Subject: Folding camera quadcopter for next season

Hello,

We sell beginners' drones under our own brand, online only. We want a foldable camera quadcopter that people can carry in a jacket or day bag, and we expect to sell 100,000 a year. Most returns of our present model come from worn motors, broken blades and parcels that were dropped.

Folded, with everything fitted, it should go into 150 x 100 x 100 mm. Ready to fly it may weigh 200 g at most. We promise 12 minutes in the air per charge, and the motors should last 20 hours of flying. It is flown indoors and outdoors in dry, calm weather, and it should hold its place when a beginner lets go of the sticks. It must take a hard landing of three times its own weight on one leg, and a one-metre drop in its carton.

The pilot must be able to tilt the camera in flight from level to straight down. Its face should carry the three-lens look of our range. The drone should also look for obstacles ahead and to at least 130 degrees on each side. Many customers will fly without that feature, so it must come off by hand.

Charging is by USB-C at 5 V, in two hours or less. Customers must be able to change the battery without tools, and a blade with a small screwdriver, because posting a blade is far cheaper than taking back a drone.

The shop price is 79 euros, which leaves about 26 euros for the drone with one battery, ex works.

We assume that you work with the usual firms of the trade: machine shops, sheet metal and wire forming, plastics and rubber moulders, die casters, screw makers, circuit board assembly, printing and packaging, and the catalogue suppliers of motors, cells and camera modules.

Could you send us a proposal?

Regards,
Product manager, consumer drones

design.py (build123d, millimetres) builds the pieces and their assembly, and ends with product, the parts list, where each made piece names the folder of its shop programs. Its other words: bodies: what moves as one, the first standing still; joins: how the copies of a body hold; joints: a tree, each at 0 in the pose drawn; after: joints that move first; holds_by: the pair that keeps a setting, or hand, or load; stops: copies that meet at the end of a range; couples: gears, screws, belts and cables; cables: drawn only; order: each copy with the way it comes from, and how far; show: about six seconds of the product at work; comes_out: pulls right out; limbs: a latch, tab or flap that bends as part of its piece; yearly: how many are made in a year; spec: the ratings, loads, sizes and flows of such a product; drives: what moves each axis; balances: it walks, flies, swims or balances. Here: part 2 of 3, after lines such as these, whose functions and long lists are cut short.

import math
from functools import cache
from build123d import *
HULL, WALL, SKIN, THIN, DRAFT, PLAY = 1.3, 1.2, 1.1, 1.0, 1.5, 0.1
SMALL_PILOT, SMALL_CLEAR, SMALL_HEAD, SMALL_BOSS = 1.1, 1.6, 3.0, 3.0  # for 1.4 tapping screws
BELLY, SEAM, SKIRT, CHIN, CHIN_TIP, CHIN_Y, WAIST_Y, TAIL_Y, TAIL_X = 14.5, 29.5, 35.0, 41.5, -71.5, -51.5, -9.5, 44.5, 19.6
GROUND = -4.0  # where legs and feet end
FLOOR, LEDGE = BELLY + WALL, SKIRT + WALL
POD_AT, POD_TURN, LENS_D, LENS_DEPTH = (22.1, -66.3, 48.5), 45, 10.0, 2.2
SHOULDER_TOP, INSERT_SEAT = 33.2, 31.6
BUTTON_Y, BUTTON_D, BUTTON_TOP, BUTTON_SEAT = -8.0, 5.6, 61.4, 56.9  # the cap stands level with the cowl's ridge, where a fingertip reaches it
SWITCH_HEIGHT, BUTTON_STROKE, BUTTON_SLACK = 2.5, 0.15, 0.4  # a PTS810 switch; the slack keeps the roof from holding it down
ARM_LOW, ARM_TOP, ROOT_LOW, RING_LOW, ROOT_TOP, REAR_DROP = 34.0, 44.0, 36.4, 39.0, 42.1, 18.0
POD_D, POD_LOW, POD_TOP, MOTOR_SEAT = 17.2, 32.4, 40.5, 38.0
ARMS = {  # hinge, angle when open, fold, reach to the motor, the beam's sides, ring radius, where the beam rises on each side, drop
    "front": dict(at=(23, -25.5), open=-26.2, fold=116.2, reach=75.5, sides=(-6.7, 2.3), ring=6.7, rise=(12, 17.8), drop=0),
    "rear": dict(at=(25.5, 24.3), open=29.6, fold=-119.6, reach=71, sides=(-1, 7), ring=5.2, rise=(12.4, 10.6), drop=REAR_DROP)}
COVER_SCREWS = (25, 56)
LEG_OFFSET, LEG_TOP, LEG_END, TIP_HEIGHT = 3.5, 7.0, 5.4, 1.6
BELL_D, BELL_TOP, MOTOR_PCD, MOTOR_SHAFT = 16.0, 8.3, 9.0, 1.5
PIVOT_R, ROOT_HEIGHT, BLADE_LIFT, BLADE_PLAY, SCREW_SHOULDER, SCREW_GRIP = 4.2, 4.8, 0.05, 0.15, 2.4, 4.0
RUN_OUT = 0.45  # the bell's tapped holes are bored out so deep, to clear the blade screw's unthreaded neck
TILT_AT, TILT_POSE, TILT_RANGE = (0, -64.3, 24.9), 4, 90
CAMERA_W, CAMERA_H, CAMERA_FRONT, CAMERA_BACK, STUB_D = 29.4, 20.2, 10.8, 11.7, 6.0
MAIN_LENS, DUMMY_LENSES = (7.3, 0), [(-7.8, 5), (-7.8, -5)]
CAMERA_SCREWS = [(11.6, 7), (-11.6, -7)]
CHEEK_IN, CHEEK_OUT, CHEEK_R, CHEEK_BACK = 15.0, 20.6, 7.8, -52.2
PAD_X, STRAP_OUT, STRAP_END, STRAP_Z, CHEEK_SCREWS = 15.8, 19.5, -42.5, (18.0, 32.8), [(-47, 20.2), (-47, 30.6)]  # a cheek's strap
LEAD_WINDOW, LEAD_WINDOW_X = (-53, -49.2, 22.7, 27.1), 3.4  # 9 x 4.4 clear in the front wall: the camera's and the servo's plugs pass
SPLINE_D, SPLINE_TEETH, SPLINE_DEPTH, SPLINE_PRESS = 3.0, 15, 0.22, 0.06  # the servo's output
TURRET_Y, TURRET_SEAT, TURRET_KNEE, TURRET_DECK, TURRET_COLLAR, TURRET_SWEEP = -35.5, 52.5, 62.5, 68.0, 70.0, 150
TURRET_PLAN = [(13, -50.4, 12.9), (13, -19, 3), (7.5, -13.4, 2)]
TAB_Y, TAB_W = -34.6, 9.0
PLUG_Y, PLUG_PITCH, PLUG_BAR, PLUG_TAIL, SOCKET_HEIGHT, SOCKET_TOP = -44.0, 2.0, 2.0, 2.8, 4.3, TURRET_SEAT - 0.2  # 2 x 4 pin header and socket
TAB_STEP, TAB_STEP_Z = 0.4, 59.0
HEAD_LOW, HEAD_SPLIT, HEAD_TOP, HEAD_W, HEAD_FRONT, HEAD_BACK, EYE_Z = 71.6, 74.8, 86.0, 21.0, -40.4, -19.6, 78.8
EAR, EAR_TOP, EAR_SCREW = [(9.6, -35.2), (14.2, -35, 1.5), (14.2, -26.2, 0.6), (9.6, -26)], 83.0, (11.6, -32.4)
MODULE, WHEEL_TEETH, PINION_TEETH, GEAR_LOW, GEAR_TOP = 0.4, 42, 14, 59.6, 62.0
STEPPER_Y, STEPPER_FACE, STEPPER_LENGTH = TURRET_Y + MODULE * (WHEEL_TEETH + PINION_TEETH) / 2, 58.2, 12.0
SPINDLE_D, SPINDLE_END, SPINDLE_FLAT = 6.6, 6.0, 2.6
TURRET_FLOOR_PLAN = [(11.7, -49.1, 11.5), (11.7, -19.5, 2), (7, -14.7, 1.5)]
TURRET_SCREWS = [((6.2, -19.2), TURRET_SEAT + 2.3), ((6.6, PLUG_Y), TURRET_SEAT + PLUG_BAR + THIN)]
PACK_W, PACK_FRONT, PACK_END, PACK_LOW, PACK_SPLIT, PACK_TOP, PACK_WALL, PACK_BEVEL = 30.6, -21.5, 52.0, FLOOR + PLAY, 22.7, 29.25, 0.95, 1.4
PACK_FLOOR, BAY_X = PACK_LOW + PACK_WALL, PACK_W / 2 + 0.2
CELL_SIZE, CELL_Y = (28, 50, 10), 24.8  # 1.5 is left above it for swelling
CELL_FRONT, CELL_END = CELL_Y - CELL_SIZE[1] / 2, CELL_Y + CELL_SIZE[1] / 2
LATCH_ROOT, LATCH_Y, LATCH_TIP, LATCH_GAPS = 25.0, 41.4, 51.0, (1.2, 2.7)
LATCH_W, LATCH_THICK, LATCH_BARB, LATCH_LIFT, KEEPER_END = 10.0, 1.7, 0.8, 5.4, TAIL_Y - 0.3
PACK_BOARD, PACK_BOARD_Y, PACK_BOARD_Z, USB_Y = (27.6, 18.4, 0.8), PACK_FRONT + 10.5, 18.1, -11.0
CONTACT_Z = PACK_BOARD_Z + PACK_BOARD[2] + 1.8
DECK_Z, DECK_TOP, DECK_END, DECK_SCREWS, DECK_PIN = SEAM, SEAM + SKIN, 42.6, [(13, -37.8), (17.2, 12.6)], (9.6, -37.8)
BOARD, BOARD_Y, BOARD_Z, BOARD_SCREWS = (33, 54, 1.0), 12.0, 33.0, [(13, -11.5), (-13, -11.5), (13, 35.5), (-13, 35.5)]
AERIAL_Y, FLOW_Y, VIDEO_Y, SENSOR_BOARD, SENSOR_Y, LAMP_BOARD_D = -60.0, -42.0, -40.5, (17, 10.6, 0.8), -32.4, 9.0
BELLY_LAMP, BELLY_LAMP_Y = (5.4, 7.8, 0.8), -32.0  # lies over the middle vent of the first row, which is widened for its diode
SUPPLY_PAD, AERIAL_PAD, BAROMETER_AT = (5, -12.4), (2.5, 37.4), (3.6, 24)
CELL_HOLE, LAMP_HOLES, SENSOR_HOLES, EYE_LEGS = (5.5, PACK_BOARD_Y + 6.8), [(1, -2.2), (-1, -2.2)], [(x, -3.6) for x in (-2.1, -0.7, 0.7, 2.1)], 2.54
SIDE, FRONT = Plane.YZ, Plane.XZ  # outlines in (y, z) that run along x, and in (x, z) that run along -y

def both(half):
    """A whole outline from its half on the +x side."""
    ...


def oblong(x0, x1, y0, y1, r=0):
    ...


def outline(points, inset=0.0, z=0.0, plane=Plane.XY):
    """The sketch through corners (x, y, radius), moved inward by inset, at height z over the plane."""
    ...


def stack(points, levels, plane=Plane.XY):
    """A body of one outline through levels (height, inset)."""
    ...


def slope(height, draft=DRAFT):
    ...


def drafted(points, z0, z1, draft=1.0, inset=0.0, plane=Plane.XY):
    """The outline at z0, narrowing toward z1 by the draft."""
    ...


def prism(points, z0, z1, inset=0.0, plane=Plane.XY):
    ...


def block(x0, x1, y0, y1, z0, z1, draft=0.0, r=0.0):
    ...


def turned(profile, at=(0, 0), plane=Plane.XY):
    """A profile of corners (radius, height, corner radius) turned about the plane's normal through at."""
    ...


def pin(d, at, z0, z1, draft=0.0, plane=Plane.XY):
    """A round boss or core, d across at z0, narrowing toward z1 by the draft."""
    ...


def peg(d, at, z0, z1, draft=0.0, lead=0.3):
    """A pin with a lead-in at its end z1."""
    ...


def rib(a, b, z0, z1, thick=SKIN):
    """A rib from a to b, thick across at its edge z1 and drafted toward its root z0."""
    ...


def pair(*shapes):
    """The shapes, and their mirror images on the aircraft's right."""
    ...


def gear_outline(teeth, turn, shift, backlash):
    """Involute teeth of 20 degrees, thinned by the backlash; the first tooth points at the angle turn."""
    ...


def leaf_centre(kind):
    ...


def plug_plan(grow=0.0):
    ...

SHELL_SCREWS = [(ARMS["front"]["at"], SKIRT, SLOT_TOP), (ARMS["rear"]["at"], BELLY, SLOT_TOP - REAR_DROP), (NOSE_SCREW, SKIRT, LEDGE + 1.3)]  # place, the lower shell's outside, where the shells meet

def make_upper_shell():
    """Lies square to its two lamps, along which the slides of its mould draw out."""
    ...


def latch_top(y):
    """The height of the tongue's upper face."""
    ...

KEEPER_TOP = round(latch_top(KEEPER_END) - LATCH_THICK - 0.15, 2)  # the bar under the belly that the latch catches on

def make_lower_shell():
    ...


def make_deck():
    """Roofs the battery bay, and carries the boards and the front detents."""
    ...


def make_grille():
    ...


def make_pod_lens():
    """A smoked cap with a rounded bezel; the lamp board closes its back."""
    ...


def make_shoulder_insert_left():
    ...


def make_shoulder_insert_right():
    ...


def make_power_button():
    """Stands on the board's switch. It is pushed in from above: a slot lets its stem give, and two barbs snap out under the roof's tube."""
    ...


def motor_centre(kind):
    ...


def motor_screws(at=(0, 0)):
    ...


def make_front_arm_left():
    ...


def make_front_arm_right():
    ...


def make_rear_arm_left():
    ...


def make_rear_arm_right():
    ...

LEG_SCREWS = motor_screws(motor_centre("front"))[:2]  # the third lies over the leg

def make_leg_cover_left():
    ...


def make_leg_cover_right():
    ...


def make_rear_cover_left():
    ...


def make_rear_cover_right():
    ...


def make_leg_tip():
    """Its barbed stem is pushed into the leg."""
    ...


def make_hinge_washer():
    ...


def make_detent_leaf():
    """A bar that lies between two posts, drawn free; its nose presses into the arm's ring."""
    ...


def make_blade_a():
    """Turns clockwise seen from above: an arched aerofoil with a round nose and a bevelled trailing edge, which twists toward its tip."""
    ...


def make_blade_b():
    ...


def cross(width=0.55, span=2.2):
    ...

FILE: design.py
SCREW_PROFILE = [(0, -1.6), (0.6, -1.6), (0.8, -1.4), (0.8, 0), (SCREW_SHOULDER / 2, 0), (SCREW_SHOULDER / 2, SCREW_GRIP), (2, SCREW_GRIP), (2, SCREW_GRIP + 0.7), (1.6, SCREW_GRIP + 1.1), (0, SCREW_GRIP + 1.1)]


def make_blade_screw():
    """M1.6 shoulder screw with a cross recess; z = 0 is the shoulder that bottoms on the bell."""
    with BuildPart() as screw:
        revolve(outline(SCREW_PROFILE, plane=Plane.XZ), Axis.Z)
        extrude(outline(cross(), z=SCREW_GRIP + 0.2), 1, mode=Mode.SUBTRACT)
    return screw.part


# The bought outrunner, z = 0 on its mounting face
def make_motor_base():
    with BuildPart() as base:
        revolve(outline([(2, 0), (6.8, 0), (6.8, 2.3), (2.7, 2.3), (2.7, 6.4), (2, 6.4), (2, 4.4), (1.6, 4.4), (1.6, 2.8), (2, 2.8)], plane=Plane.XZ), Axis.Z)
        add([*(pin(1.6, at, 0, 2.3) for at in motor_screws()), block(-7, -4.2, -2, 2, 0, 2.3)], mode=Mode.SUBTRACT)
    return base.part


def make_motor_stator():
    """Nine laminated teeth, 13 across and 3 high."""
    with BuildPart() as stator:
        with BuildSketch(Plane.XY.offset(3)):
            Circle(6.5)
            Circle(5.9, mode=Mode.SUBTRACT)
            with PolarLocations(6.2, 9, 20):
                Rectangle(1.5, 0.9, mode=Mode.SUBTRACT)
            with PolarLocations(4.6, 9):
                Rectangle(3, 1.1)
            Circle(3.3)
            Circle(2.7, mode=Mode.SUBTRACT)
        extrude(amount=3)
    return stator.part


def make_motor_winding():
    with BuildPart() as winding:
        with PolarLocations(0, 9):
            add(prism(oblong(-1.1, 1.1, 2.5, 6.5, 0.5), 3.45, 5.7, plane=SIDE) - prism(oblong(-0.55, 0.55, 3, 6), 3, 6, plane=SIDE))
        revolve(outline(oblong(3.2, 3.8, 2.4, 2.9), plane=Plane.XZ), Axis.Z)
    return winding.part


def make_motor_bearing():
    with BuildPart() as bearing:  # 681X, 1.5 x 4 x 2
        revolve(outline(oblong(MOTOR_SHAFT / 2 + 0.02, 2, 0, 2, 0.1), plane=Plane.XZ), Axis.Z)
    return bearing.part


def make_motor_bell():
    """With its shaft, four vent slots and two tapped holes for the blade screws."""
    r, shaft = BELL_D / 2, MOTOR_SHAFT / 2
    with BuildPart() as bell:
        revolve(outline([(0, 0.1), (shaft, 0.1), (shaft, 0.35), (0.55, 0.35), (0.55, 0.75), (shaft, 0.75), (shaft, 6.45), (1.1, 6.45), (1.1, 6.7), (r - 0.5, 6.7), (r - 0.5, 2.8), (r, 2.8), (r, BELL_TOP, 0.5),
                         (1.1, BELL_TOP), (1.1, BELL_TOP - 0.2), (shaft, BELL_TOP - 0.2), (shaft, BELL_TOP), (0, BELL_TOP)], plane=Plane.XZ), Axis.Z)
        with BuildSketch(Plane.XY.offset(6.7)):
            for turn in (58, 122, 238, 302):
                with PolarLocations(5, 1, turn):
                    SlotOverall(3.6, 1.4)
            with GridLocations(2 * PIVOT_R, 0, 2, 1):
                Circle(0.8)
        extrude(amount=2, mode=Mode.SUBTRACT)
        add(pair(pin(1.7, (PIVOT_R, 0), BELL_TOP - RUN_OUT, BELL_TOP)), mode=Mode.SUBTRACT)
    return bell.part


def make_motor_magnets():
    with BuildPart() as magnets:
        revolve(outline(oblong(6.7, BELL_D / 2 - 0.5, 2.9, 6.2), plane=Plane.XZ), Axis.Z)
        with PolarLocations(6.8, 12):
            Box(1, 0.6, 14, mode=Mode.SUBTRACT)
    return magnets.part


def make_motor_clip():
    with BuildPart() as clip:
        revolve(outline(oblong(0.56, 1.3, 0.4, 0.72), plane=Plane.XZ), Axis.Z)
        add(block(0, 2, -0.4, 0.4, 0, 1), mode=Mode.SUBTRACT)
    return clip.part


# ---------------------------------------------------------------- Camera, about its tilt axis, looking along -y

CAMERA_FACE = oblong(-CAMERA_W / 2, CAMERA_W / 2, -CAMERA_H / 2, CAMERA_H / 2, 3.2)
PLATE_BACK = CAMERA_FRONT - 1.45  # the faceplate's seat, ahead of the axis
SERVO = (-12.4, 1.6, -3.1, 9.9, -3.1, 3.1)


def camera_back(wall=0.0):
    with BuildPart() as back:
        add(drafted(CAMERA_FACE, 0.5 * bool(wall), -CAMERA_BACK - 1, 1, wall, FRONT))
        add(prism([(-3, -11.4), (CAMERA_BACK, -9.2, 8), (CAMERA_BACK, 9.2, 8), (-3, 11.4)], -20, 20, wall, SIDE), mode=Mode.INTERSECT)
    return back.part


def make_camera_front():
    x, z = MAIN_LENS
    with BuildPart() as room:
        add(drafted(CAMERA_FACE, 0, PLATE_BACK - WALL, 1, SKIN, FRONT))
        # Frame of the camera module, and a screw boss in two corners
        add(drafted(oblong(x - 5.4, 20, z - 5.4, z + 5.4), PLATE_BACK - 3.6, PLATE_BACK, -1, 0, FRONT), mode=Mode.SUBTRACT)
        add([drafted(oblong(u - math.copysign(1.6, u), 2 * u, v - math.copysign(1.6, v), 2 * v, 1.5), 0, PLATE_BACK, -0.6, 0, FRONT) for u, v in CAMERA_SCREWS], mode=Mode.SUBTRACT)
    with BuildPart() as front:
        add(stack(CAMERA_FACE, [(0, 0), (CAMERA_FRONT - 0.3, 0.18), (CAMERA_FRONT, 0.45)], FRONT))
        add([room.part, prism(CAMERA_FACE, PLATE_BACK, CAMERA_FRONT + 1, 1.3, FRONT)], mode=Mode.SUBTRACT)
        add([prism(oblong(x - 4.3, x + 4.3, z - 4.3, z + 4.3), 4, PLATE_BACK - WALL, plane=FRONT), pin(6.4, MAIN_LENS, 4, 12, plane=FRONT), pin(STUB_D + 0.2, (0, 0), 13, 16, plane=SIDE), pin(STUB_D + 0.2, (0, 0), -16, -13, plane=SIDE),
             *(pin(SMALL_PILOT, at, 0, 5, plane=FRONT) for at in CAMERA_SCREWS)], mode=Mode.SUBTRACT)
    return front.part


def make_camera_rear():
    """Rounded so that it clears the body at any tilt; cradles the servo."""
    with BuildPart() as fittings:
        add([pin(SMALL_HEAD + 2.2, at, 0, -14, -0.6, FRONT) for at in CAMERA_SCREWS])
        add([drafted(oblong(x - 0.5, x + 0.5, -12, 12), -3, -14, -0.6, 0, FRONT) for x in (-5.5, -0.5)])
        add(drafted(oblong(SERVO[1] + PLAY, SERVO[1] + PLAY + THIN, -3, 3), -5, -14, -0.6, 0, FRONT))
        add(drafted(oblong(SERVO[0] - 0.2, SERVO[1] + PLAY, SERVO[4] - 0.05, SERVO[5] + 0.05), -SERVO[3] - 0.05, 1, -0.6, 0, FRONT), mode=Mode.SUBTRACT)
    with BuildPart() as rear:
        add(camera_back())
        add(camera_back(SKIN) - fittings.part, mode=Mode.SUBTRACT)
        add([*(pin(SMALL_HEAD, at, -WALL, -14, -0.6, FRONT) for at in CAMERA_SCREWS), *(pin(SMALL_CLEAR, at, 1, -2, plane=FRONT) for at in CAMERA_SCREWS),
             pin(STUB_D + 0.2, (0, 0), 13, 16, plane=SIDE), pin(STUB_D + 0.2, (0, 0), -16, -13, plane=SIDE)], mode=Mode.SUBTRACT)
    return rear.part


def make_faceplate():
    """z = 0 is its back; the stepped cones frame the three lenses."""
    with BuildPart() as plate:
        extrude(outline(CAMERA_FACE, 1.4), WALL + PLAY)
        add(turned([(0, -1), (3.2, -1), (3.2, 0.75), (3.9, 0.95), (3.9, 1.1), (4.8, 1.1), (4.8, 2), (0, 2)], MAIN_LENS), mode=Mode.SUBTRACT)
        add([turned([(0, -1), (2.05, -1), (2.05, 0.75), (3, 1.15), (3, 2), (0, 2)], at) for at in DUMMY_LENSES], mode=Mode.SUBTRACT)
    return plate.part


def make_dummy_lens():
    with BuildPart() as lens:
        revolve(outline([(0, 0), (2, 0), (2, 1), (1.3, 1), (0.6, 1.25, 1.5), (0, 1.25)], plane=Plane.XZ), Axis.Z)
    return lens.part


def cheek_plan():
    _, y, z = TILT_AT
    return [(y - CHEEK_R, z - CHEEK_R + 0.6, CHEEK_R - 0.1), (CHEEK_BACK, z - CHEEK_R + 0.6, 1.5), (CHEEK_BACK, z + CHEEK_R + 0.6, 1.5), (y - CHEEK_R, z + CHEEK_R + 0.6, CHEEK_R - 0.1)]


def lead_groove(grow=0.0):
    return prism(oblong(CHEEK_BACK - 2, LEAD_WINDOW[1] - 0.4, TILT_AT[2] - 1.6, TILT_AT[2] + 1.6), 14, PAD_X + 1.5 + grow, -grow, SIDE)


def spline(d, at=(0, 0)):
    """The serrated outline of the servo's output, d across its tips."""
    corners = [(d / 2 - SPLINE_DEPTH * (k % 2), math.pi * k / SPLINE_TEETH) for k in range(2 * SPLINE_TEETH)]
    return [(at[0] + r * math.cos(a), at[1] + r * math.sin(a)) for r, a in corners]


def left_cheek(hollow):
    """A cup with a stub for the camera head, and a strap that is screwed to the lower shell."""
    axis, tip = TILT_AT[1:], CAMERA_W / 2 - 1.6
    with BuildPart() as cheek:
        add(stack(cheek_plan(), [(CHEEK_IN, 0), (CHEEK_OUT - 1, 0.1), (CHEEK_OUT, 1.1)], SIDE))
        add(drafted(oblong(CHEEK_BACK - 2, STRAP_END, *STRAP_Z, 1), PAD_X, STRAP_OUT, plane=SIDE))
        add([drafted(oblong(y - 1.55, y + 1.55, z - math.copysign(1.55, z - axis[1]), z + math.copysign(5, z - axis[1]), 1.5), PAD_X + WALL, CHEEK_OUT, -1, 0, SIDE) for y, z in CHEEK_SCREWS], mode=Mode.SUBTRACT)
        add([stack(cheek_plan(), [(CHEEK_IN - 1, THIN), (CHEEK_OUT - 1.6, THIN + 0.1), (CHEEK_OUT - 1.1, 1.6)], SIDE), *(pin(SMALL_CLEAR, at, 15, 20, plane=SIDE) for at in CHEEK_SCREWS)], mode=Mode.SUBTRACT)
        add(turned([(0, tip), (STUB_D / 2 - 0.3, tip), (STUB_D / 2, tip + 0.3), (STUB_D / 2, CHEEK_OUT - 0.6), (0, CHEEK_OUT - 0.6)], axis, SIDE))
        if hollow:  # the camera's leads are laid into the stub through its slit, and into an open groove in rear wall and strap
            add([pin(3.8, axis, CHEEK_OUT - 1.1, 10, -0.6, SIDE), drafted(oblong(axis[0], axis[0] + 4, axis[1] - 1.3, axis[1] + 1.3), CHEEK_OUT - 1.1, 10, -0.6, 0, SIDE),
                 lead_groove()], mode=Mode.SUBTRACT)
        else:  # a splined socket with a lead-in, which is pressed onto the servo's output as a horn is
            add([drafted(spline(SPLINE_D - SPLINE_PRESS, axis), tip, tip + 3.6, 0.5, -slope(1.8, 0.5), SIDE), turned([(0, tip), (SPLINE_D / 2 + 0.2, tip), (SPLINE_D / 2 - 0.3, tip + 0.5), (0, tip + 0.5)], axis, SIDE)], mode=Mode.SUBTRACT)
    return cheek.part


def make_cheek_left():
    return left_cheek(True)


def make_cheek_right():
    return mirror(left_cheek(False), Plane.YZ)


def make_servo_case():
    with BuildPart() as case:
        add(block(*SERVO, r=0.5))
        add(pin(3.1, (0, 0), SERVO[0] - 1, SERVO[0] + 2, plane=SIDE), mode=Mode.SUBTRACT)
    return case.part


def make_servo_output():
    with BuildPart() as output:
        add(pin(SPLINE_D, (0, 0), SERVO[0] + 1.95, SERVO[0] - 0.5, plane=SIDE))
        add(prism(spline(SPLINE_D), SERVO[0] - 0.5, SERVO[0] - 4, plane=SIDE))
    return output.part


def make_camera_module():
    """z = 0 is the front of the lens holder."""
    with BuildPart() as module:
        add([block(-4.25, 4.25, -4.25, 4.25, -4, 0), block(-4.25, 4.25, -4.25, 4.25, -4.8, -4, r=0.5)])
        revolve(outline([(0, 0), (3.1, 0), (3.1, 1.9), (2.2, 1.9), (1.4, 1.5), (0.7, 1.75, 1), (0, 1.75)], plane=Plane.XZ), Axis.Z)
    return module.part


def make_flow_camera():
    with BuildPart() as camera:
        add([block(-4.3, 4.3, -4.3, 4.3, 0, 4), pin(5, (0, 0), -1, 0)])
    return camera.part


def make_wifi_aerial():
    """A self-adhesive printed dipole."""
    with BuildPart() as aerial:
        add(block(-12, 12, -3, 3, 0, 0.4))
    return aerial.part


def make_video_board():
    """A bought Wi-Fi module with its shield and three sockets, on foam tape."""
    with BuildPart() as module:
        add([block(-10.5, 10.5, -9, 9, 0, 1.8, r=1), block(-7, 7, -3.5, 5, 1.8, 3.8), block(1, 9, -9, -5.5, 1.8, 4.2), block(-9, -1, -9, -5.5, 1.8, 4.2), block(-3.5, 3.5, 5.6, 9, 1.8, 4.2)])
    return module.part


# ---------------------------------------------------------------- Turret

def turret_cone(wall=0.0):
    return stack(both(TURRET_PLAN), [(TURRET_SEAT - bool(wall), wall), (TURRET_KNEE - 0.3 * wall, wall + 0.12), (TURRET_DECK - wall, 3.6 + 0.5 * wall)])


def tab_panel(wall=0.0):
    """The recess over the left tab; with wall, the pad behind it."""
    x, low, half = TURRET_PLAN[0][0] - 0.1 - TAB_STEP - wall, TAB_STEP_Z - wall, TAB_W / 2 + 1.7 + wall
    return drafted(oblong(x, x + 3, TAB_Y - half, TAB_Y + half), low, TURRET_KNEE + 1.2, -0.6)


def tab_slits():
    return [block(11, 15, y - 0.6, y + 0.6, TURRET_KNEE - 0.8, 50, -0.6) for y in (TAB_Y - TAB_W / 2 - 0.6, TAB_Y + TAB_W / 2 + 0.6)]


def make_turret_base():
    axis = (0, TURRET_Y)
    with BuildPart() as base:
        add(turret_cone())
        add(turned([(0, TURRET_DECK - 0.5), (8.1, TURRET_DECK - 0.5), (8, TURRET_DECK + 0.3), (6.6, TURRET_COLLAR), (0, TURRET_COLLAR)], axis))
        add([turret_cone(1.1), turned([(0, 65), (6.8, 65), (6.7, TURRET_DECK - 0.2), (5.9, TURRET_COLLAR - 1.1), (0, TURRET_COLLAR - 1.1)], axis)], mode=Mode.SUBTRACT)
        # A groove round the collar, and a sunken panel over each snap tab; both are backed inside
        add([turned(oblong(6.9, 9.6, TURRET_DECK - 1.5, TURRET_DECK - 0.7), axis), *pair(tab_panel(SKIN) & turret_cone(0.3))])
        add([turned([(8.05, TURRET_DECK - 0.5), (8.8, TURRET_DECK - 0.5), (8.9, TURRET_DECK + 0.1), (8.05, TURRET_DECK + 0.1)], axis), *pair(tab_panel())], mode=Mode.SUBTRACT)
        # Sleeve of the spindle, a pin that shuts the pinion in, and the floor's bosses
        add([pin(SPINDLE_D + 2.1, axis, 63.5, TURRET_COLLAR - 0.5, -1), pin(2.2, (0, STEPPER_Y), GEAR_TOP + 0.6, TURRET_DECK - 0.6, -1),
             *pair(*(pin(SMALL_BOSS, at, low, TURRET_DECK - 0.6, -0.6) & turret_cone(0.3) for at, low in TURRET_SCREWS))])
        add([pin(SPINDLE_D + 0.2, axis, TURRET_COLLAR, 60, 0.6), *pair(*(pin(SMALL_PILOT, at, TURRET_SEAT, low + 5.2) for at, low in TURRET_SCREWS))], mode=Mode.SUBTRACT)
        # A snap tab between two slits on each side, whose barb is ramped both ways so that a pull of 18 N frees it, and two grip ribs above it
        add(pair(*tab_slits()), mode=Mode.SUBTRACT)
        add(pair(prism([(x, TURRET_SEAT + z) for x, z in ((12.5, 0), (13.05, 0), (13.65, 0.9), (13.65, 1.1), (12.5, 2.5))], -TAB_Y - 3.5, -TAB_Y + 3.5, plane=FRONT)))
        add(pair(*(prism([(x - 0.6, z), (x + 0.05, z - 0.1), (x, z + 0.5), (x - 0.9, z + 0.7)], -TAB_Y - 3.6, -TAB_Y + 3.6, plane=FRONT) for x, z in ((12, 64), (10.8, 65.9)))))
    return base.part


def stop_lug(way, root, tip):
    """A lug behind the turret's axis, or ahead of it; two of them leave the sweep free."""
    flank = math.tan(math.radians((180 - TURRET_SWEEP) / 2 - 0.3))
    return drafted([(side * r * flank, way * r) for side, r in ((1, 4), (1, 6.2), (-1, 6.2), (-1, 4))], tip, root, -0.6)


def wire_slot():
    return block(0, 5.4, STEPPER_Y - 0.8, STEPPER_Y + 0.8, TURRET_SEAT + 3.4, STEPPER_FACE - STEPPER_LENGTH, -0.6)


def make_turret_floor():
    """Carries the plug, the stepper in a sleeve with a slot for its wires, and the lug on which the head finds its zero."""
    top, stepper, low = TURRET_SEAT + THIN, (0, STEPPER_Y), STEPPER_FACE - STEPPER_LENGTH
    with BuildPart() as floor:
        extrude(outline(both(TURRET_FLOOR_PLAN), z=TURRET_SEAT), THIN)
        add(pair(block(10.6, 13, TAB_Y - 5.5, TAB_Y + 5.5, 50, 60)), mode=Mode.SUBTRACT)
        add([pin(8.6, stepper, top, STEPPER_FACE + THIN, 1), pin(8.6, stepper, top, low, 0.6), drafted(plug_plan(WALL), top, TURRET_SEAT + PLUG_BAR + THIN),
             *pair(*(pin(SMALL_HEAD + 2.1, at, TURRET_SEAT, high, 1) & prism(both(TURRET_FLOOR_PLAN), TURRET_SEAT, high) for at, high in TURRET_SCREWS))])
        add([Pos(0, TURRET_Y) * stop_lug(1, top, GEAR_LOW - 0.3), rib((0, TURRET_Y + 5), (0, STEPPER_Y - 3), top, GEAR_LOW - 1.9, 2)])
        add([pin(6.06, stepper, STEPPER_FACE, low, -0.5), pin(2.4, stepper, 55, 62), wire_slot(), prism(plug_plan(0.05), TURRET_SEAT, TURRET_SEAT + PLUG_BAR), prism(plug_plan(-0.5), 50, 60),
             *pair(*(hole for at, high in TURRET_SCREWS for hole in (pin(SMALL_HEAD, at, 50, high - THIN), pin(SMALL_CLEAR, at, 50, 60))))], mode=Mode.SUBTRACT)
    return floor.part


def make_turret_plug():
    """A 2 x 4 pin header; z = 0 is the face toward its socket."""
    with BuildPart() as plug:
        add(prism(plug_plan(), 0, PLUG_BAR))
        with Locations((0, PLUG_Y)), GridLocations(PLUG_PITCH, PLUG_PITCH, 4, 2):
            add(block(-0.25, 0.25, -0.25, 0.25, -4, PLUG_BAR + PLUG_TAIL))
    return plug.part


def make_turret_socket():
    """Its springs close on two sides of each pin; z = 0 is the face toward the plug."""
    with BuildPart() as socket:
        add(prism(plug_plan(), -SOCKET_HEIGHT, 0))
        with Locations((0, PLUG_Y)), GridLocations(PLUG_PITCH, PLUG_PITCH, 4, 2):
            add(block(-0.25, 0.25, -0.125, 0.125, -SOCKET_HEIGHT - PLUG_TAIL, -SOCKET_HEIGHT))
            add([block(-0.375, 0.375, -0.375, 0.375, -1, 0), block(-0.375, 0.375, -0.25, 0.25, -4, -1)], mode=Mode.SUBTRACT)
    return socket.part


def spindle_end(d, flat, at, z0, z1):
    return pin(d, at, z0, z1) - block(at[0] - 5, at[0] + 5, at[1] + flat, at[1] + 9, z0 - 1, z1 + 1)


def make_turret_wheel():
    with BuildPart() as wheel:
        extrude(gear_outline(WHEEL_TEETH, 90, -0.3, 0.14).moved(Pos(0, 0, GEAR_LOW)), GEAR_TOP - GEAR_LOW, dir=(0, 0, 1))
        add([pin(8.6, (0, 0), GEAR_TOP, 63.3), stop_lug(-1, GEAR_LOW, GEAR_LOW - 1.6)])
        add([spindle_end(SPINDLE_END + 0.15, SPINDLE_FLAT + 0.07, (0, 0), 55, 65), turned(oblong(4.4, 6.6, GEAR_LOW + WALL, 64))], mode=Mode.SUBTRACT)
    return wheel.part


def make_turret_pinion():
    with BuildPart() as pinion:
        extrude(gear_outline(PINION_TEETH, -90 + 180 / PINION_TEETH, 0.3, 0.04).moved(Pos(0, 0, GEAR_LOW - 0.2)), GEAR_TOP - GEAR_LOW + 0.4, dir=(0, 0, 1))
        add(spindle_end(1.46, 0.48, (0, 0), 55, 65), mode=Mode.SUBTRACT)
    return pinion.part


def make_stepper_case():
    with BuildPart() as case:
        revolve(outline([(0, -STEPPER_LENGTH), (3, -STEPPER_LENGTH), (3, 0), (0.78, 0), (0.78, -2), (0, -2)], plane=Plane.XZ), Axis.Z)
    return case.part


def make_stepper_shaft():
    with BuildPart() as shaft:
        add([pin(1.5, (0, 0), -1.95, 1), spindle_end(1.5, 0.5, (0, 0), 1, 4)])
    return shaft.part


def head_body(wall=0.0):
    """The sensor head as a full body, widest where cap and tray meet; with wall, the room inside."""
    half = HEAD_W / 2
    with BuildPart() as head:
        extrude(outline(both([(half - 0.08, HEAD_LOW, 3), (half, HEAD_SPLIT), (half - 0.25, HEAD_TOP, 3)]), wall, -HEAD_BACK - 1, FRONT), HEAD_BACK - HEAD_FRONT + 2, dir=(0, -1, 0))
        side = [(HEAD_FRONT + 0.05, HEAD_LOW - 3), (HEAD_BACK - 0.1, HEAD_LOW - 3), (HEAD_BACK, HEAD_SPLIT), (HEAD_BACK - 0.25, HEAD_TOP + 3), (HEAD_FRONT + 0.2, HEAD_TOP + 3), (HEAD_FRONT, HEAD_SPLIT)]
        add(prism(side, -20, 20, wall, SIDE), mode=Mode.INTERSECT)
    return head.part


WINDOW_BACK = 1.25
WINDOW = oblong(-8.8, 8.8, EYE_Z - 5.6, EYE_Z + 5.6, 2)
EYES = [(-1.6, EYE_Z), (1.6, EYE_Z)]


@cache
def head_shell():
    """Cap and tray before they are parted, with the window frame and the ears."""
    with BuildPart() as shell:
        add([head_body(), *pair(stack(EAR, [(HEAD_LOW + 0.2, 0.06), (HEAD_SPLIT, 0), (EAR_TOP, 0.15)]))])
        add([head_body(SKIN), prism(WINDOW, -HEAD_FRONT - 2, -HEAD_FRONT + 1, plane=FRONT), prism(WINDOW, -HEAD_FRONT - 0.35, -HEAD_FRONT + 1, -0.6, FRONT)], mode=Mode.SUBTRACT)
    return shell.part


def make_turret_cap():
    x, y = EAR_SCREW
    with BuildPart() as cap:
        add(head_shell())
        add(block(-20, 20, -50, -10, 60, HEAD_SPLIT), mode=Mode.SUBTRACT)
        # Oval groove on the top, backed by a pad
        add(prism(oblong(-5.2, 5.2, -33.7, -27.1, 3.2), HEAD_TOP - 1.6, HEAD_TOP - 0.5))
        add(drafted(oblong(-4.4, 4.4, -32.9, -27.9, 2.4), HEAD_TOP, HEAD_TOP - 0.55, 25) - drafted(oblong(-3.4, 3.4, -31.9, -28.9, 1.4), HEAD_TOP - 0.55, HEAD_TOP - 0.1, 15), mode=Mode.SUBTRACT)
        add(pair(pin(SMALL_HEAD - 0.15, EAR_SCREW, HEAD_SPLIT + WALL, HEAD_TOP + 1, -0.5), pin(SMALL_CLEAR, EAR_SCREW, 70, 80), block(9, 13.1, -29.8, -27.2, HEAD_SPLIT - 1, EAR_TOP - 1.1, 0.6)), mode=Mode.SUBTRACT)
    return cap.part

def turret_tray(staked):
    """The head's floor, with neck and hollow spindle, whose end is heat-staked under the wheel."""
    axis, seat = (0, TURRET_Y), HEAD_LOW + SKIN
    end = pin(7.2, axis, GEAR_LOW, GEAR_LOW - 0.9) if staked else spindle_end(SPINDLE_END, SPINDLE_FLAT, axis, GEAR_LOW - 1.55, GEAR_LOW) & peg(SPINDLE_END, axis, 63.3, GEAR_LOW - 1.55)
    with BuildPart() as tray:
        add(head_shell())
        add(block(-20, 20, -50, -10, HEAD_SPLIT, 90), mode=Mode.SUBTRACT)
        add([pin(9.4, axis, HEAD_LOW + 0.1, TURRET_COLLAR + PLAY, 1), pin(SPINDLE_D, axis, TURRET_COLLAR + PLAY, 63.3, 0.6), spindle_end(SPINDLE_END, SPINDLE_FLAT, axis, GEAR_LOW, 63.3), end])
        add(pair(block(7.4, 9.1, SENSOR_Y - 1.5, SENSOR_Y + 0.2, seat - 0.1, EYE_Z + 2, 0.6), block(3, 9.6, SENSOR_Y - 1.5, SENSOR_Y + SENSOR_BOARD[2], seat - 0.1, EYE_Z - SENSOR_BOARD[1] / 2)))
        add([pin(3.2, axis, GEAR_LOW - 2, seat + 0.1, -0.6), block(-9.2, 9.2, SENSOR_Y, SENSOR_Y + 2, EYE_Z - SENSOR_BOARD[1] / 2, 90, -0.5), *pair(pin(SMALL_PILOT, EAR_SCREW, 70, 80))], mode=Mode.SUBTRACT)
    return tray.part


def make_turret_tray():
    return turret_tray(True)


def make_turret_window():
    """Clear to infrared; its flange lies behind the frame. z = 0 is the frame's inner face."""
    with BuildPart() as window:
        extrude(outline(WINDOW, PLAY), 0.45, dir=(0, 0, 1))
        extrude(outline(WINDOW, -0.3), 0.8, dir=(0, 0, -1))
        add(prism(oblong(-3.35, 3.35, EYE_Z - 1.75, EYE_Z + 1.75, 1.7), -1, 1), mode=Mode.SUBTRACT)
    return window.part


def make_infrared_eye():
    """A flangeless 3 mm diode with its two legs; z = 0 is the board's face."""
    with BuildPart() as eye:
        revolve(outline([(0, 2.6), (1.5, 2.6), (1.5, 7.9, 1.45), (0, 7.9)], plane=Plane.XZ), Axis.Z)
        with GridLocations(0, EYE_LEGS, 1, 2):
            add(block(-0.2, 0.2, -0.2, 0.2, 0, 2.7))
    return eye.part


def make_eye_sleeve():
    """Keeps the emitter's side light off the receiver."""
    with BuildPart() as sleeve:
        revolve(outline(oblong(1.5, 1.65, 0.9, 7.9), plane=Plane.XZ), Axis.Z)
    return sleeve.part


# ---------------------------------------------------------------- Battery pack and boards

PACK_PLAN = oblong(-PACK_W / 2, PACK_W / 2, PACK_FRONT, PACK_END, 1.5)


def pack_tub(wall=0.0):
    """The tray as a full body, bevelled all round its floor; with wall, the room inside."""
    side = slope(PACK_SPLIT - PACK_LOW - PACK_BEVEL, 1)
    return stack(PACK_PLAN, [(PACK_LOW + wall, side + PACK_BEVEL + 0.42 * wall), (PACK_LOW + PACK_BEVEL + 0.42 * wall, side + wall), (PACK_SPLIT, wall)])


def pack_mouths(grow=0.0):
    """For the contacts and for the USB-C inlet."""
    low = PACK_BOARD_Z + 0.6 - grow
    return [block(-4.6 - grow, 4.6 + grow, PACK_FRONT - 2, PACK_FRONT + 2, low, 25, -0.6), block(13.9, 17, USB_Y - 4.7 - grow, USB_Y + 4.7 + grow, low, 25, -0.6)]


def latch_gap(end=LATCH_TIP):
    """The room between tongue and floor, which widens toward the tail."""
    return prism([(LATCH_ROOT, PACK_LOW - 0.25), (LATCH_ROOT, latch_top(LATCH_ROOT)), (end, latch_top(end)), (end, PACK_LOW - 0.25 + slope(end - LATCH_ROOT, 0.55))], -LATCH_W / 2, LATCH_W / 2, plane=SIDE)


def make_pack_tray():
    """A closed tub. The latch lies outside it: the thumb presses its ribbed tip up against the floor, which lifts the barb over the keeper."""
    under, barb, inner = lambda y: (y, latch_top(y) - LATCH_THICK), KEEPER_TOP - LATCH_BARB, PACK_W / 2 - PACK_WALL
    ribs = [p for y in (LATCH_TIP - 4.8, LATCH_TIP - 3, LATCH_TIP - 1.2) for p in (under(y), (y + 0.1, barb - 0.6), (y + 1.1, barb - 0.6), under(y + 1.2))]
    tongue = [(LATCH_ROOT - 7, PACK_LOW), under(LATCH_ROOT - 1), under(LATCH_Y - 3.6), (LATCH_Y - 0.8, barb), (LATCH_Y, barb), under(LATCH_Y), *ribs, (LATCH_TIP, PACK_LOW + 0.8), (LATCH_ROOT - 7, PACK_LOW + 0.8)]
    with BuildPart() as tray:
        add([pack_tub(), prism(tongue, -LATCH_W / 2, LATCH_W / 2, plane=SIDE)])
        add([pack_tub(PACK_WALL), latch_gap()], mode=Mode.SUBTRACT)
        # Ledges under the board, and the bulkhead that stops the cell; its top enters the lid, and the cell's tabs pass over it
        add(pair(block(12.4, inner, PACK_FRONT + 0.9, CELL_FRONT - 1, PACK_BOARD_Z, PACK_FLOOR - 0.1) & pack_tub(0.3)))
        add([block(-inner - 0.3, inner + 0.3, CELL_FRONT - 1.25, CELL_FRONT - 0.25, PACK_SPLIT, PACK_FLOOR - 0.1, -0.6) & pack_tub(0.3), block(0.1 - inner, inner - 0.1, CELL_FRONT - 1.25, CELL_FRONT - 0.25, PACK_SPLIT, PACK_SPLIT + 1.3, 3)])
        add(pack_mouths(), mode=Mode.SUBTRACT)
        with Locations((0, TAIL_Y + 3.3, 0)), GridLocations(PACK_W, 1.9, 2, 3):  # grip ribs
            add(drafted(oblong(-0.4, 0.4, -0.5, 0.5), PACK_SPLIT, PACK_LOW + 2))
    return tray.part


def pack_cap(wall=0.0):
    """The lid as a full body, with a lead-in on its nose; with wall, the room inside."""
    nose = [(PACK_FRONT - 2, PACK_TOP - 3), (PACK_FRONT - 2, PACK_TOP + 2), (PACK_FRONT + 3, PACK_TOP + 2)]
    return drafted(PACK_PLAN, PACK_SPLIT, PACK_TOP - wall, 1, wall) - prism(nose, -20, 20, -wall, SIDE)


def pack_lid(welded):
    """As moulded, its rim carries a sharp ridge, which the ultrasonic weld melts into the seam."""
    inner, front, back = PACK_W / 2 - PACK_WALL - PLAY, PACK_FRONT + PACK_WALL + PLAY, PACK_END - PACK_WALL - PLAY
    with BuildPart() as lid:
        add(pack_cap())
        add(pack_cap(PACK_WALL), mode=Mode.SUBTRACT)
        # Posts at both ends enter the tray and locate the lid; the front ones hold the board down, and the rear ones stop the cell
        for x0, x1, y0, y1, low in ((11.8, inner - 0.2, front + 0.1, front + 1.4, PACK_BOARD_Z + PACK_BOARD[2]), (7, inner - 0.2, CELL_END + 0.2, back, PACK_SPLIT - 2)):
            add(pair(block(x0, x1, y0, y1, low, PACK_SPLIT, -0.6, 0.3), block(x0 - 0.05, inner + 0.5, y0 - 0.05 - 0.5 * (y0 < 0), y1 + 0.05 + 0.4 * (y0 > 0), PACK_SPLIT, PACK_TOP, -0.6) & pack_cap(0.3)))
        if not welded:
            middle, root, tip = PACK_WALL / 2, PACK_SPLIT + 0.09, PACK_SPLIT - 0.26  # the melt spreads over the rim, 0.09 thick
            film = prism(PACK_PLAN, PACK_SPLIT, root, -0.1) - prism(PACK_PLAN, PACK_SPLIT, root, PACK_WALL + 0.01)
            ridge = stack(PACK_PLAN, [(root, middle - 0.22), (tip, middle - 0.02)]) - stack(PACK_PLAN, [(root, middle + 0.22), (tip, middle + 0.02)])
            add(film.cut(*pack_mouths(0.3)), mode=Mode.SUBTRACT)
            add(ridge.cut(*pack_mouths(0.3)))
    return lid.part


def make_pack_lid():
    return pack_lid(True)


def make_cell():
    with BuildPart() as cell:
        Box(*CELL_SIZE, align=(Align.CENTER, Align.CENTER, Align.MIN))
        fillet(cell.edges().filter_by(Axis.Y), 2)
    return cell.part


def make_contact_block():
    """Two flat blades in a nylon block; y = 0 is the face toward the pack."""
    with BuildPart() as contacts:
        add([block(-6, 6, -3.4, 0, FLOOR, CONTACT_Z + 3.5), *pair(block(1.7, 2.3, 0, 5.4, CONTACT_Z - 1.1, CONTACT_Z + 1.1))])
    return contacts.part


def make_pack_socket():
    with BuildPart() as socket:
        add(block(-4.4, 4.4, 0, 5, 0, 3.5))
        add(pair(block(1.7, 2.3, 0, 4.4, 0.5, 3.1)), mode=Mode.SUBTRACT)
    return socket.part


def bare_board(size, holes=(), r=1.0):
    with BuildPart() as board:
        with BuildSketch():
            RectangleRounded(size[0], size[1], r)
            if holes:
                with Locations(*holes):
                    Circle(SMALL_CLEAR / 2, mode=Mode.SUBTRACT)
        extrude(amount=size[2])
    return board.part


def make_main_board():
    return bare_board(BOARD, [(x, y - BOARD_Y) for x, y in BOARD_SCREWS], 2)


def make_pack_board():
    return bare_board(PACK_BOARD)


def make_sensor_board():
    return bare_board(SENSOR_BOARD)


def make_lamp_board():
    with BuildPart() as board:
        Cylinder(LAMP_BOARD_D / 2, 0.8, align=(Align.CENTER, Align.CENTER, Align.MIN))
    return board.part


def make_belly_lamp_board():
    return bare_board(BELLY_LAMP)


def make_switch_body():
    with BuildPart() as body:
        add(block(-2.1, 2.1, -1.6, 1.6, 0, 1.9))
        add(pin(1.9, (0, 0), 1.1, 2), mode=Mode.SUBTRACT)
    return body.part


def make_switch_plunger():
    with BuildPart() as plunger:
        add(pin(1.8, (0, 0), 1.1 + BUTTON_STROKE, SWITCH_HEIGHT))
    return plunger.part


def make_barometer_foam():
    with BuildPart() as foam:
        add(block(-2.8, 2.8, -2.8, 2.8, 0, 3.5))
        add(block(-1.7, 1.7, -1.7, 1.7, 0, 1.5), mode=Mode.SUBTRACT)
    return foam.part


def tapping_screw(d, length, head, height):
    with BuildPart() as screw:
        revolve(outline([(0, -length), (0.15, -length), (d / 2, 0.8 * d - length), (d / 2, 0), (head / 2, 0), (head / 2, height, height / 2), (0, height)], plane=Plane.XZ), Axis.Z)
        extrude(outline(cross(0.25 * d, d), z=height / 2), height, mode=Mode.SUBTRACT)
    return screw.part


def make_small_screw():
    return tapping_screw(1.4, 4, 2.7, 1.16)


def make_shell_screw():
    return tapping_screw(1.7, 6, 3.2, 1.41)


def pan_screw(length):
    with BuildPart() as screw:  # ISO 7045, M1.6
        revolve(outline([(0, -length), (0.6, -length), (0.8, 0.2 - length), (0.8, 0), (1.6, 0), (1.6, 1.3, 0.7), (0, 1.3)], plane=Plane.XZ), Axis.Z)
        extrude(outline(cross(0.4, 1.6), z=0.6), 1, mode=Mode.SUBTRACT)
    return screw.part


def make_motor_screw():
    return pan_screw(3)


def make_leg_screw():
    return pan_screw(6)


# ---------------------------------------------------------------- Places

# Rotors in the order of their copies: name, arm, side (1 is left), angle of the blades, spin (1 is anticlockwise from above), splay of the inner blade when stowed
ROTORS = [("front left", "front", 1, -128, -1, 7), ("front right", "front", -1, -52, 1, 7), ("rear left", "rear", 1, -48, 1, 7), ("rear right", "rear", -1, -129, -1, 7)]
NESTING = 4  # the outer blade closes on the inner one by this angle
BODY = Pos(0, 0, -GROUND)  # stands the aircraft on the floor
CAMERA = Pos(*TILT_AT) * Rot(-TILT_POSE, 0, 0)
FORWARD, UPWARD = Rot(90, 0, 0), Rot(180, 0, 0)  # turn a piece's z toward the nose, and a screw's tip upward
BOARD_TOP = BOARD_Z + BOARD[2]


def arm_place(kind, side):
    arm = ARMS[kind]
    return Location((side * arm["at"][0], arm["at"][1], -arm["drop"]), (0, 0, 90 + side * (arm["open"] - 90)))


def on_arm(kind, side, x, y, z):
    return arm_place(kind, side) * Pos(x, side * y, z)


def rotor_place(kind, side, angle):
    return Location(on_arm(kind, side, *motor_centre(kind), MOTOR_SEAT).position, (0, 0, angle))


def pod_place(side):
    return Location((side * POD_AT[0], *POD_AT[1:]), (0, 0, side * POD_TURN)) * FORWARD


STATORS = [on_arm(kind, side, *motor_centre(kind), MOTOR_SEAT) for _, kind, side, *_ in ROTORS]
BELLS = [rotor_place(kind, side, angle) for _, kind, side, angle, *_ in ROTORS]
PIVOTS = [[bell * Rot(0, 0, turn) * Pos(PIVOT_R, 0, BELL_TOP) for turn in (0, 180)] for bell in BELLS]
SIDES = (1, -1)

if __name__ == "__main__":
    blade_a, blade_b, blade_screw, small_screw, shell_screw, motor_screw, leg_screw = make_blade_a(), make_blade_b(), make_blade_screw(), make_small_screw(), make_shell_screw(), make_motor_screw(), make_leg_screw()
    base, stator, winding, bearing, bell, magnets, clip = make_motor_base(), make_motor_stator(), make_motor_winding(), make_motor_bearing(), make_motor_bell(), make_motor_magnets(), make_motor_clip()
    washer, leaf, tip, lens, lamp, dummy, eye = make_hinge_washer(), make_detent_leaf(), make_leg_tip(), make_pod_lens(), make_lamp_board(), make_dummy_lens(), make_infrared_eye()
    assembly = Compound(children=[
        BODY * make_lower_shell(),  # Lower shell-1
        BODY * Rot(0, 0, -POD_TURN) * make_upper_shell(),  # Upper shell-1
        BODY * make_deck(),  # Deck-1
        BODY * make_grille(),  # Grille-1
        *[BODY * pod_place(side) * lens for side in SIDES],  # Pod lens
        *[BODY * pod_place(side) * Pos(0, 0, -LENS_DEPTH - 0.8) * lamp for side in SIDES],  # Lamp board
        BODY * Pos(0, 0, INSERT_SEAT) * make_shoulder_insert_left(),  # Left shoulder insert-1
        BODY * Pos(0, 0, INSERT_SEAT) * make_shoulder_insert_right(),  # Right shoulder insert-1
        BODY * Pos(0, BUTTON_Y, 0) * make_power_button(),  # Power button-1
        *[BODY * Pos(side * x, y, z - WALL) * UPWARD * shell_screw for (x, y), _, z in SHELL_SCREWS for side in SIDES],  # Shell screw
        *[BODY * Pos(side * x, y, DECK_TOP) * small_screw for x, y in DECK_SCREWS for side in SIDES],  # Deck screw
        BODY * Pos(0, BOARD_Y, BOARD_Z) * make_main_board(),  # Main board-1
        *[BODY * Pos(*at, BOARD_TOP) * small_screw for at in BOARD_SCREWS],  # Board screw
        BODY * Pos(0, BUTTON_Y, BOARD_TOP) * make_switch_body(),  # Power switch-1
        BODY * Pos(0, BUTTON_Y, BOARD_TOP) * make_switch_plunger(),  # Power switch plunger-1
        BODY * Pos(*BAROMETER_AT, BOARD_TOP) * make_barometer_foam(),  # Barometer foam-1
        BODY * Pos(0, VIDEO_Y, DECK_TOP) * make_video_board(),  # Video board-1
        BODY * Pos(0, AERIAL_Y, CHIN + HULL) * make_wifi_aerial(),  # Wi-Fi aerial-1
        BODY * Pos(0, FLOW_Y, FLOOR) * make_flow_camera(),  # Flow camera-1
        BODY * Pos(0, BELLY_LAMP_Y, FLOOR) * make_belly_lamp_board(),  # Belly lamp board-1
        BODY * Pos(0, PACK_FRONT - 1.35, 0) * make_contact_block(),  # Contact block-1
        BODY * make_pack_tray(),  # Battery tray-1
        BODY * make_pack_lid(),  # Battery lid-1
        BODY * Pos(0, CELL_Y, PACK_FLOOR) * make_cell(),  # Cell-1
        BODY * Pos(0, PACK_BOARD_Y, PACK_BOARD_Z) * make_pack_board(),  # Battery board-1
        BODY * Pos(0, PACK_FRONT + 0.1, PACK_BOARD_Z + PACK_BOARD[2]) * make_pack_socket(),  # Battery socket-1
        BODY * arm_place("front", 1) * make_front_arm_left(),  # Left front arm-1
        BODY * arm_place("front", -1) * make_front_arm_right(),  # Right front arm-1
        BODY * arm_place("rear", 1) * make_rear_arm_left(),  # Left rear arm-1
        BODY * arm_place("rear", -1) * make_rear_arm_right(),  # Right rear arm-1
        BODY * arm_place("front", 1) * make_leg_cover_left(),  # Left leg cover-1
        BODY * arm_place("front", -1) * make_leg_cover_right(),  # Right leg cover-1
        BODY * arm_place("rear", 1) * make_rear_cover_left(),  # Left rear cover-1
        BODY * arm_place("rear", -1) * make_rear_cover_right(),  # Right rear cover-1
        *[BODY * on_arm("front", side, motor_centre("front")[0], motor_centre("front")[1] - LEG_OFFSET, GROUND) * tip for side in SIDES],  # Leg tip
        *[BODY * on_arm(kind, side, x, motor_centre(kind)[1], ARM_LOW + 1.3) * UPWARD * small_screw for _, kind, side, *_ in ROTORS for x in COVER_SCREWS],  # Cover screw
        *[BODY * Location((side * leaf_centre(kind)[0], *leaf_centre(kind)[1:]), (0, 0, 90 - 90 * side)) * leaf for _, kind, side, *_ in ROTORS],  # Detent leaf
        *[BODY * on_arm(kind, side, 0, 0, ROOT_LOW - PLAY) * washer for _, kind, side, *_ in ROTORS],  # Hinge washer
        *[BODY * place * base for place in STATORS],  # Motor base
        *[BODY * place * stator for place in STATORS],  # Motor stator
        *[BODY * place * winding for place in STATORS],  # Motor winding
        *[BODY * place * Pos(0, 0, z) * bearing for place in STATORS for z in (0.8, 4.4)],  # Motor bearing
        *[BODY * place * bell for place in BELLS],  # Motor bell
        *[BODY * place * magnets for place in BELLS],  # Motor magnets
        *[BODY * place * clip for place in BELLS],  # Motor clip
        *[BODY * on_arm(kind, side, *at, MOTOR_SEAT - THIN) * UPWARD * motor_screw for _, kind, side, *_ in ROTORS for at in motor_screws(motor_centre(kind)) if at not in LEG_SCREWS],  # Motor screw
        *[BODY * on_arm("front", side, *at, ARM_LOW) * UPWARD * leg_screw for side in SIDES for at in LEG_SCREWS],  # Leg screw
        *[BODY * pivot * Pos(0, 0, BLADE_LIFT) * blade_a for k in (0, 3) for pivot in PIVOTS[k]],  # Blade A
        *[BODY * pivot * Pos(0, 0, BLADE_LIFT) * blade_b for k in (1, 2) for pivot in PIVOTS[k]],  # Blade B
        *[BODY * pivot * blade_screw for pivots in PIVOTS for pivot in pivots],  # Blade screw
        BODY * make_cheek_left(),  # Left cheek-1
        BODY * make_cheek_right(),  # Right cheek-1
        *[BODY * Location((side * (PAD_X + WALL), *at), (0, side * 90, 0)) * small_screw for side in SIDES for at in CHEEK_SCREWS],  # Cheek screw
        BODY * CAMERA * make_camera_front(),  # Camera front-1
        BODY * CAMERA * make_camera_rear(),  # Camera rear-1
        BODY * CAMERA * FORWARD * Pos(0, 0, PLATE_BACK) * make_faceplate(),  # Faceplate-1
        *[BODY * CAMERA * FORWARD * Pos(*at, PLATE_BACK) * dummy for at in DUMMY_LENSES],  # Dummy lens
        BODY * CAMERA * FORWARD * Pos(*MAIN_LENS, PLATE_BACK - WALL) * make_camera_module(),  # Camera module-1
        BODY * CAMERA * make_servo_case(),  # Tilt servo-1
        BODY * Pos(*TILT_AT) * make_servo_output(),  # Tilt servo output-1
        *[BODY * CAMERA * Location((x, WALL, z), (-90, 0, 0)) * small_screw for x, z in CAMERA_SCREWS],  # Camera screw
        BODY * Pos(0, 0, SOCKET_TOP) * make_turret_socket(),  # Turret socket-1
        BODY * Pos(0, 0, TURRET_SEAT) * make_turret_plug(),  # Turret plug-1
        BODY * make_turret_base(),  # Turret base-1
        BODY * make_turret_floor(),  # Turret floor-1
        *[BODY * Pos(side * x, y, z - THIN) * UPWARD * small_screw for (x, y), z in TURRET_SCREWS for side in SIDES],  # Turret screw
        BODY * Pos(0, STEPPER_Y, STEPPER_FACE) * make_stepper_case(),  # Turret stepper-1
        BODY * Pos(0, STEPPER_Y, STEPPER_FACE) * make_stepper_shaft(),  # Turret stepper shaft-1
        BODY * Pos(0, STEPPER_Y, 0) * make_turret_pinion(),  # Turret pinion-1
        BODY * Pos(0, TURRET_Y, 0) * make_turret_wheel(),  # Turret wheel-1
        BODY * make_turret_tray(),  # Turret tray-1
        BODY * make_turret_cap(),  # Turret cap-1
        BODY * Pos(0, HEAD_FRONT + WINDOW_BACK, 0) * FORWARD * make_turret_window(),  # Turret window-1
        BODY * Pos(0, SENSOR_Y + SENSOR_BOARD[2], EYE_Z) * FORWARD * make_sensor_board(),  # Sensor board-1
        BODY * Pos(EYES[0][0], SENSOR_Y, EYE_Z) * FORWARD * eye,  # Infrared emitter-1
        BODY * Pos(EYES[1][0], SENSOR_Y, EYE_Z) * FORWARD * eye,  # Infrared receiver-1
        BODY * Pos(EYES[0][0], SENSOR_Y, EYE_Z) * FORWARD * make_eye_sleeve(),  # Emitter sleeve-1
        *[BODY * Pos(side * EAR_SCREW[0], EAR_SCREW[1], HEAD_SPLIT + WALL) * small_screw for side in SIDES],  # Ear screw
    ])


# ---------------------------------------------------------------- The product

def copies(name, first, last=None):
    return [f"{name}-{k}" for k in range(first, (last or first) + 1)]


def spot(place):
    return [round(v, 3) for v in place.position]


def standing(x, y, z):
    return spot(BODY * Pos(x, y, z))


def put(names, way=None, travel=30):
    return {"put": [names] if isinstance(names, str) else names, **({"from": list(way), "travel": travel} if way else {})}


def moulded(name, material="ABS", finish="#c4c6c8 plastic", **more):
    return {name: {"folder": name.lower().replace(" ", "_"), "material": material, "finish": finish, **more}}


def thread(male, at, z0, z1):
    return {"male": male, "d": 1.6, "pitch": 0.35, "from": [*at, z0], "to": [*at, z1]}


def headings(points):
    """The direction at each point, from its neighbours."""
    steps = [(b - a).normalized() for a, b in zip(points, points[1:])]
    return [(come + go).normalized() for come, go in zip(steps[:1] + steps, steps + steps[-1:])]


def cable(d, colour, *legs):
    """legs: (body, points)."""
    carriers, points = zip(*((body, Vector(standing(*p))) for body, points in legs for p in points))
    return {"d": d, "finish": colour + " rubber", "through": [[body, [round(v, 2) for v in p], [round(v, 3) for v in way]] for body, p, way in zip(carriers, points, headings(points))]}


def lead(d, colours, *legs, pins=()):
    """Wires of these colours, laid side by side round one way; at its end they may fan out to a pin each."""
    carriers, points = zip(*((body, Vector(p)) for body, points in legs for p in points))
    across, reach, wires = Vector(0.6, 0.8, 0), 0.53 * d / math.sin(math.pi / len(colours)), [[] for _ in colours]
    for body, at, way in zip(carriers, points, headings(points)):
        across = (across - way * across.dot(way)).normalized()
        for k, wire in enumerate(wires):
            wire.append((body, [at + across.rotate(Axis((0, 0, 0), way), 360 * k / len(colours)) * reach]))
    return [cable(d, colour, *wire, (carriers[-1], pins[k:k + 1])) for k, (colour, wire) in enumerate(zip(colours, wires))]


UP, DOWN, AFT, FORE = (0, 0, 1), (0, 0, -1), (0, 1, 0), (0, -1, 0)
BLACK, DARK = "#1c1c1e plastic", "#3a3b3d plastic"
MOTOR = "brushless outrunner motor 1303, 4800 KV, 0.19 ohm, 3.7 V 6 A, shaft 1.5"
SERVO_NAME = "hobby servo 1.7 g, 3.7 V 0.2 A, 0.015 N m, plastic gears"
STEPPER = "geared stepper motor 6 x 12, planetary 26:1, bipolar, 40 ohm, 3 V 0.15 A"
SWITCH = "tactile switch PTS810, 4.2 x 3.2 x 2.5, surface mount, 1.6 N"
ARM_COPIES = [("Left front arm-1", "Left leg cover-1"), ("Right front arm-1", "Right leg cover-1"), ("Left rear arm-1", "Left rear cover-1"), ("Right rear arm-1", "Right rear cover-1")]
# Motor, leg and blade screws go in with thread-locking compound, which is not listed as a join
MOTOR_SCREWS = [copies("Motor screw", 1), copies("Motor screw", 2), copies("Motor screw", 3, 5), copies("Motor screw", 6, 8)]
BLADE_COPIES = [copies("Blade A", 1, 2), copies("Blade B", 1, 2), copies("Blade B", 3, 4), copies("Blade A", 3, 4)]

bodies, joints, stops, drives, joins, arm_steps, blade_steps, cables, stowed = {"frame": []}, [], [], [], [], [], [], [], []
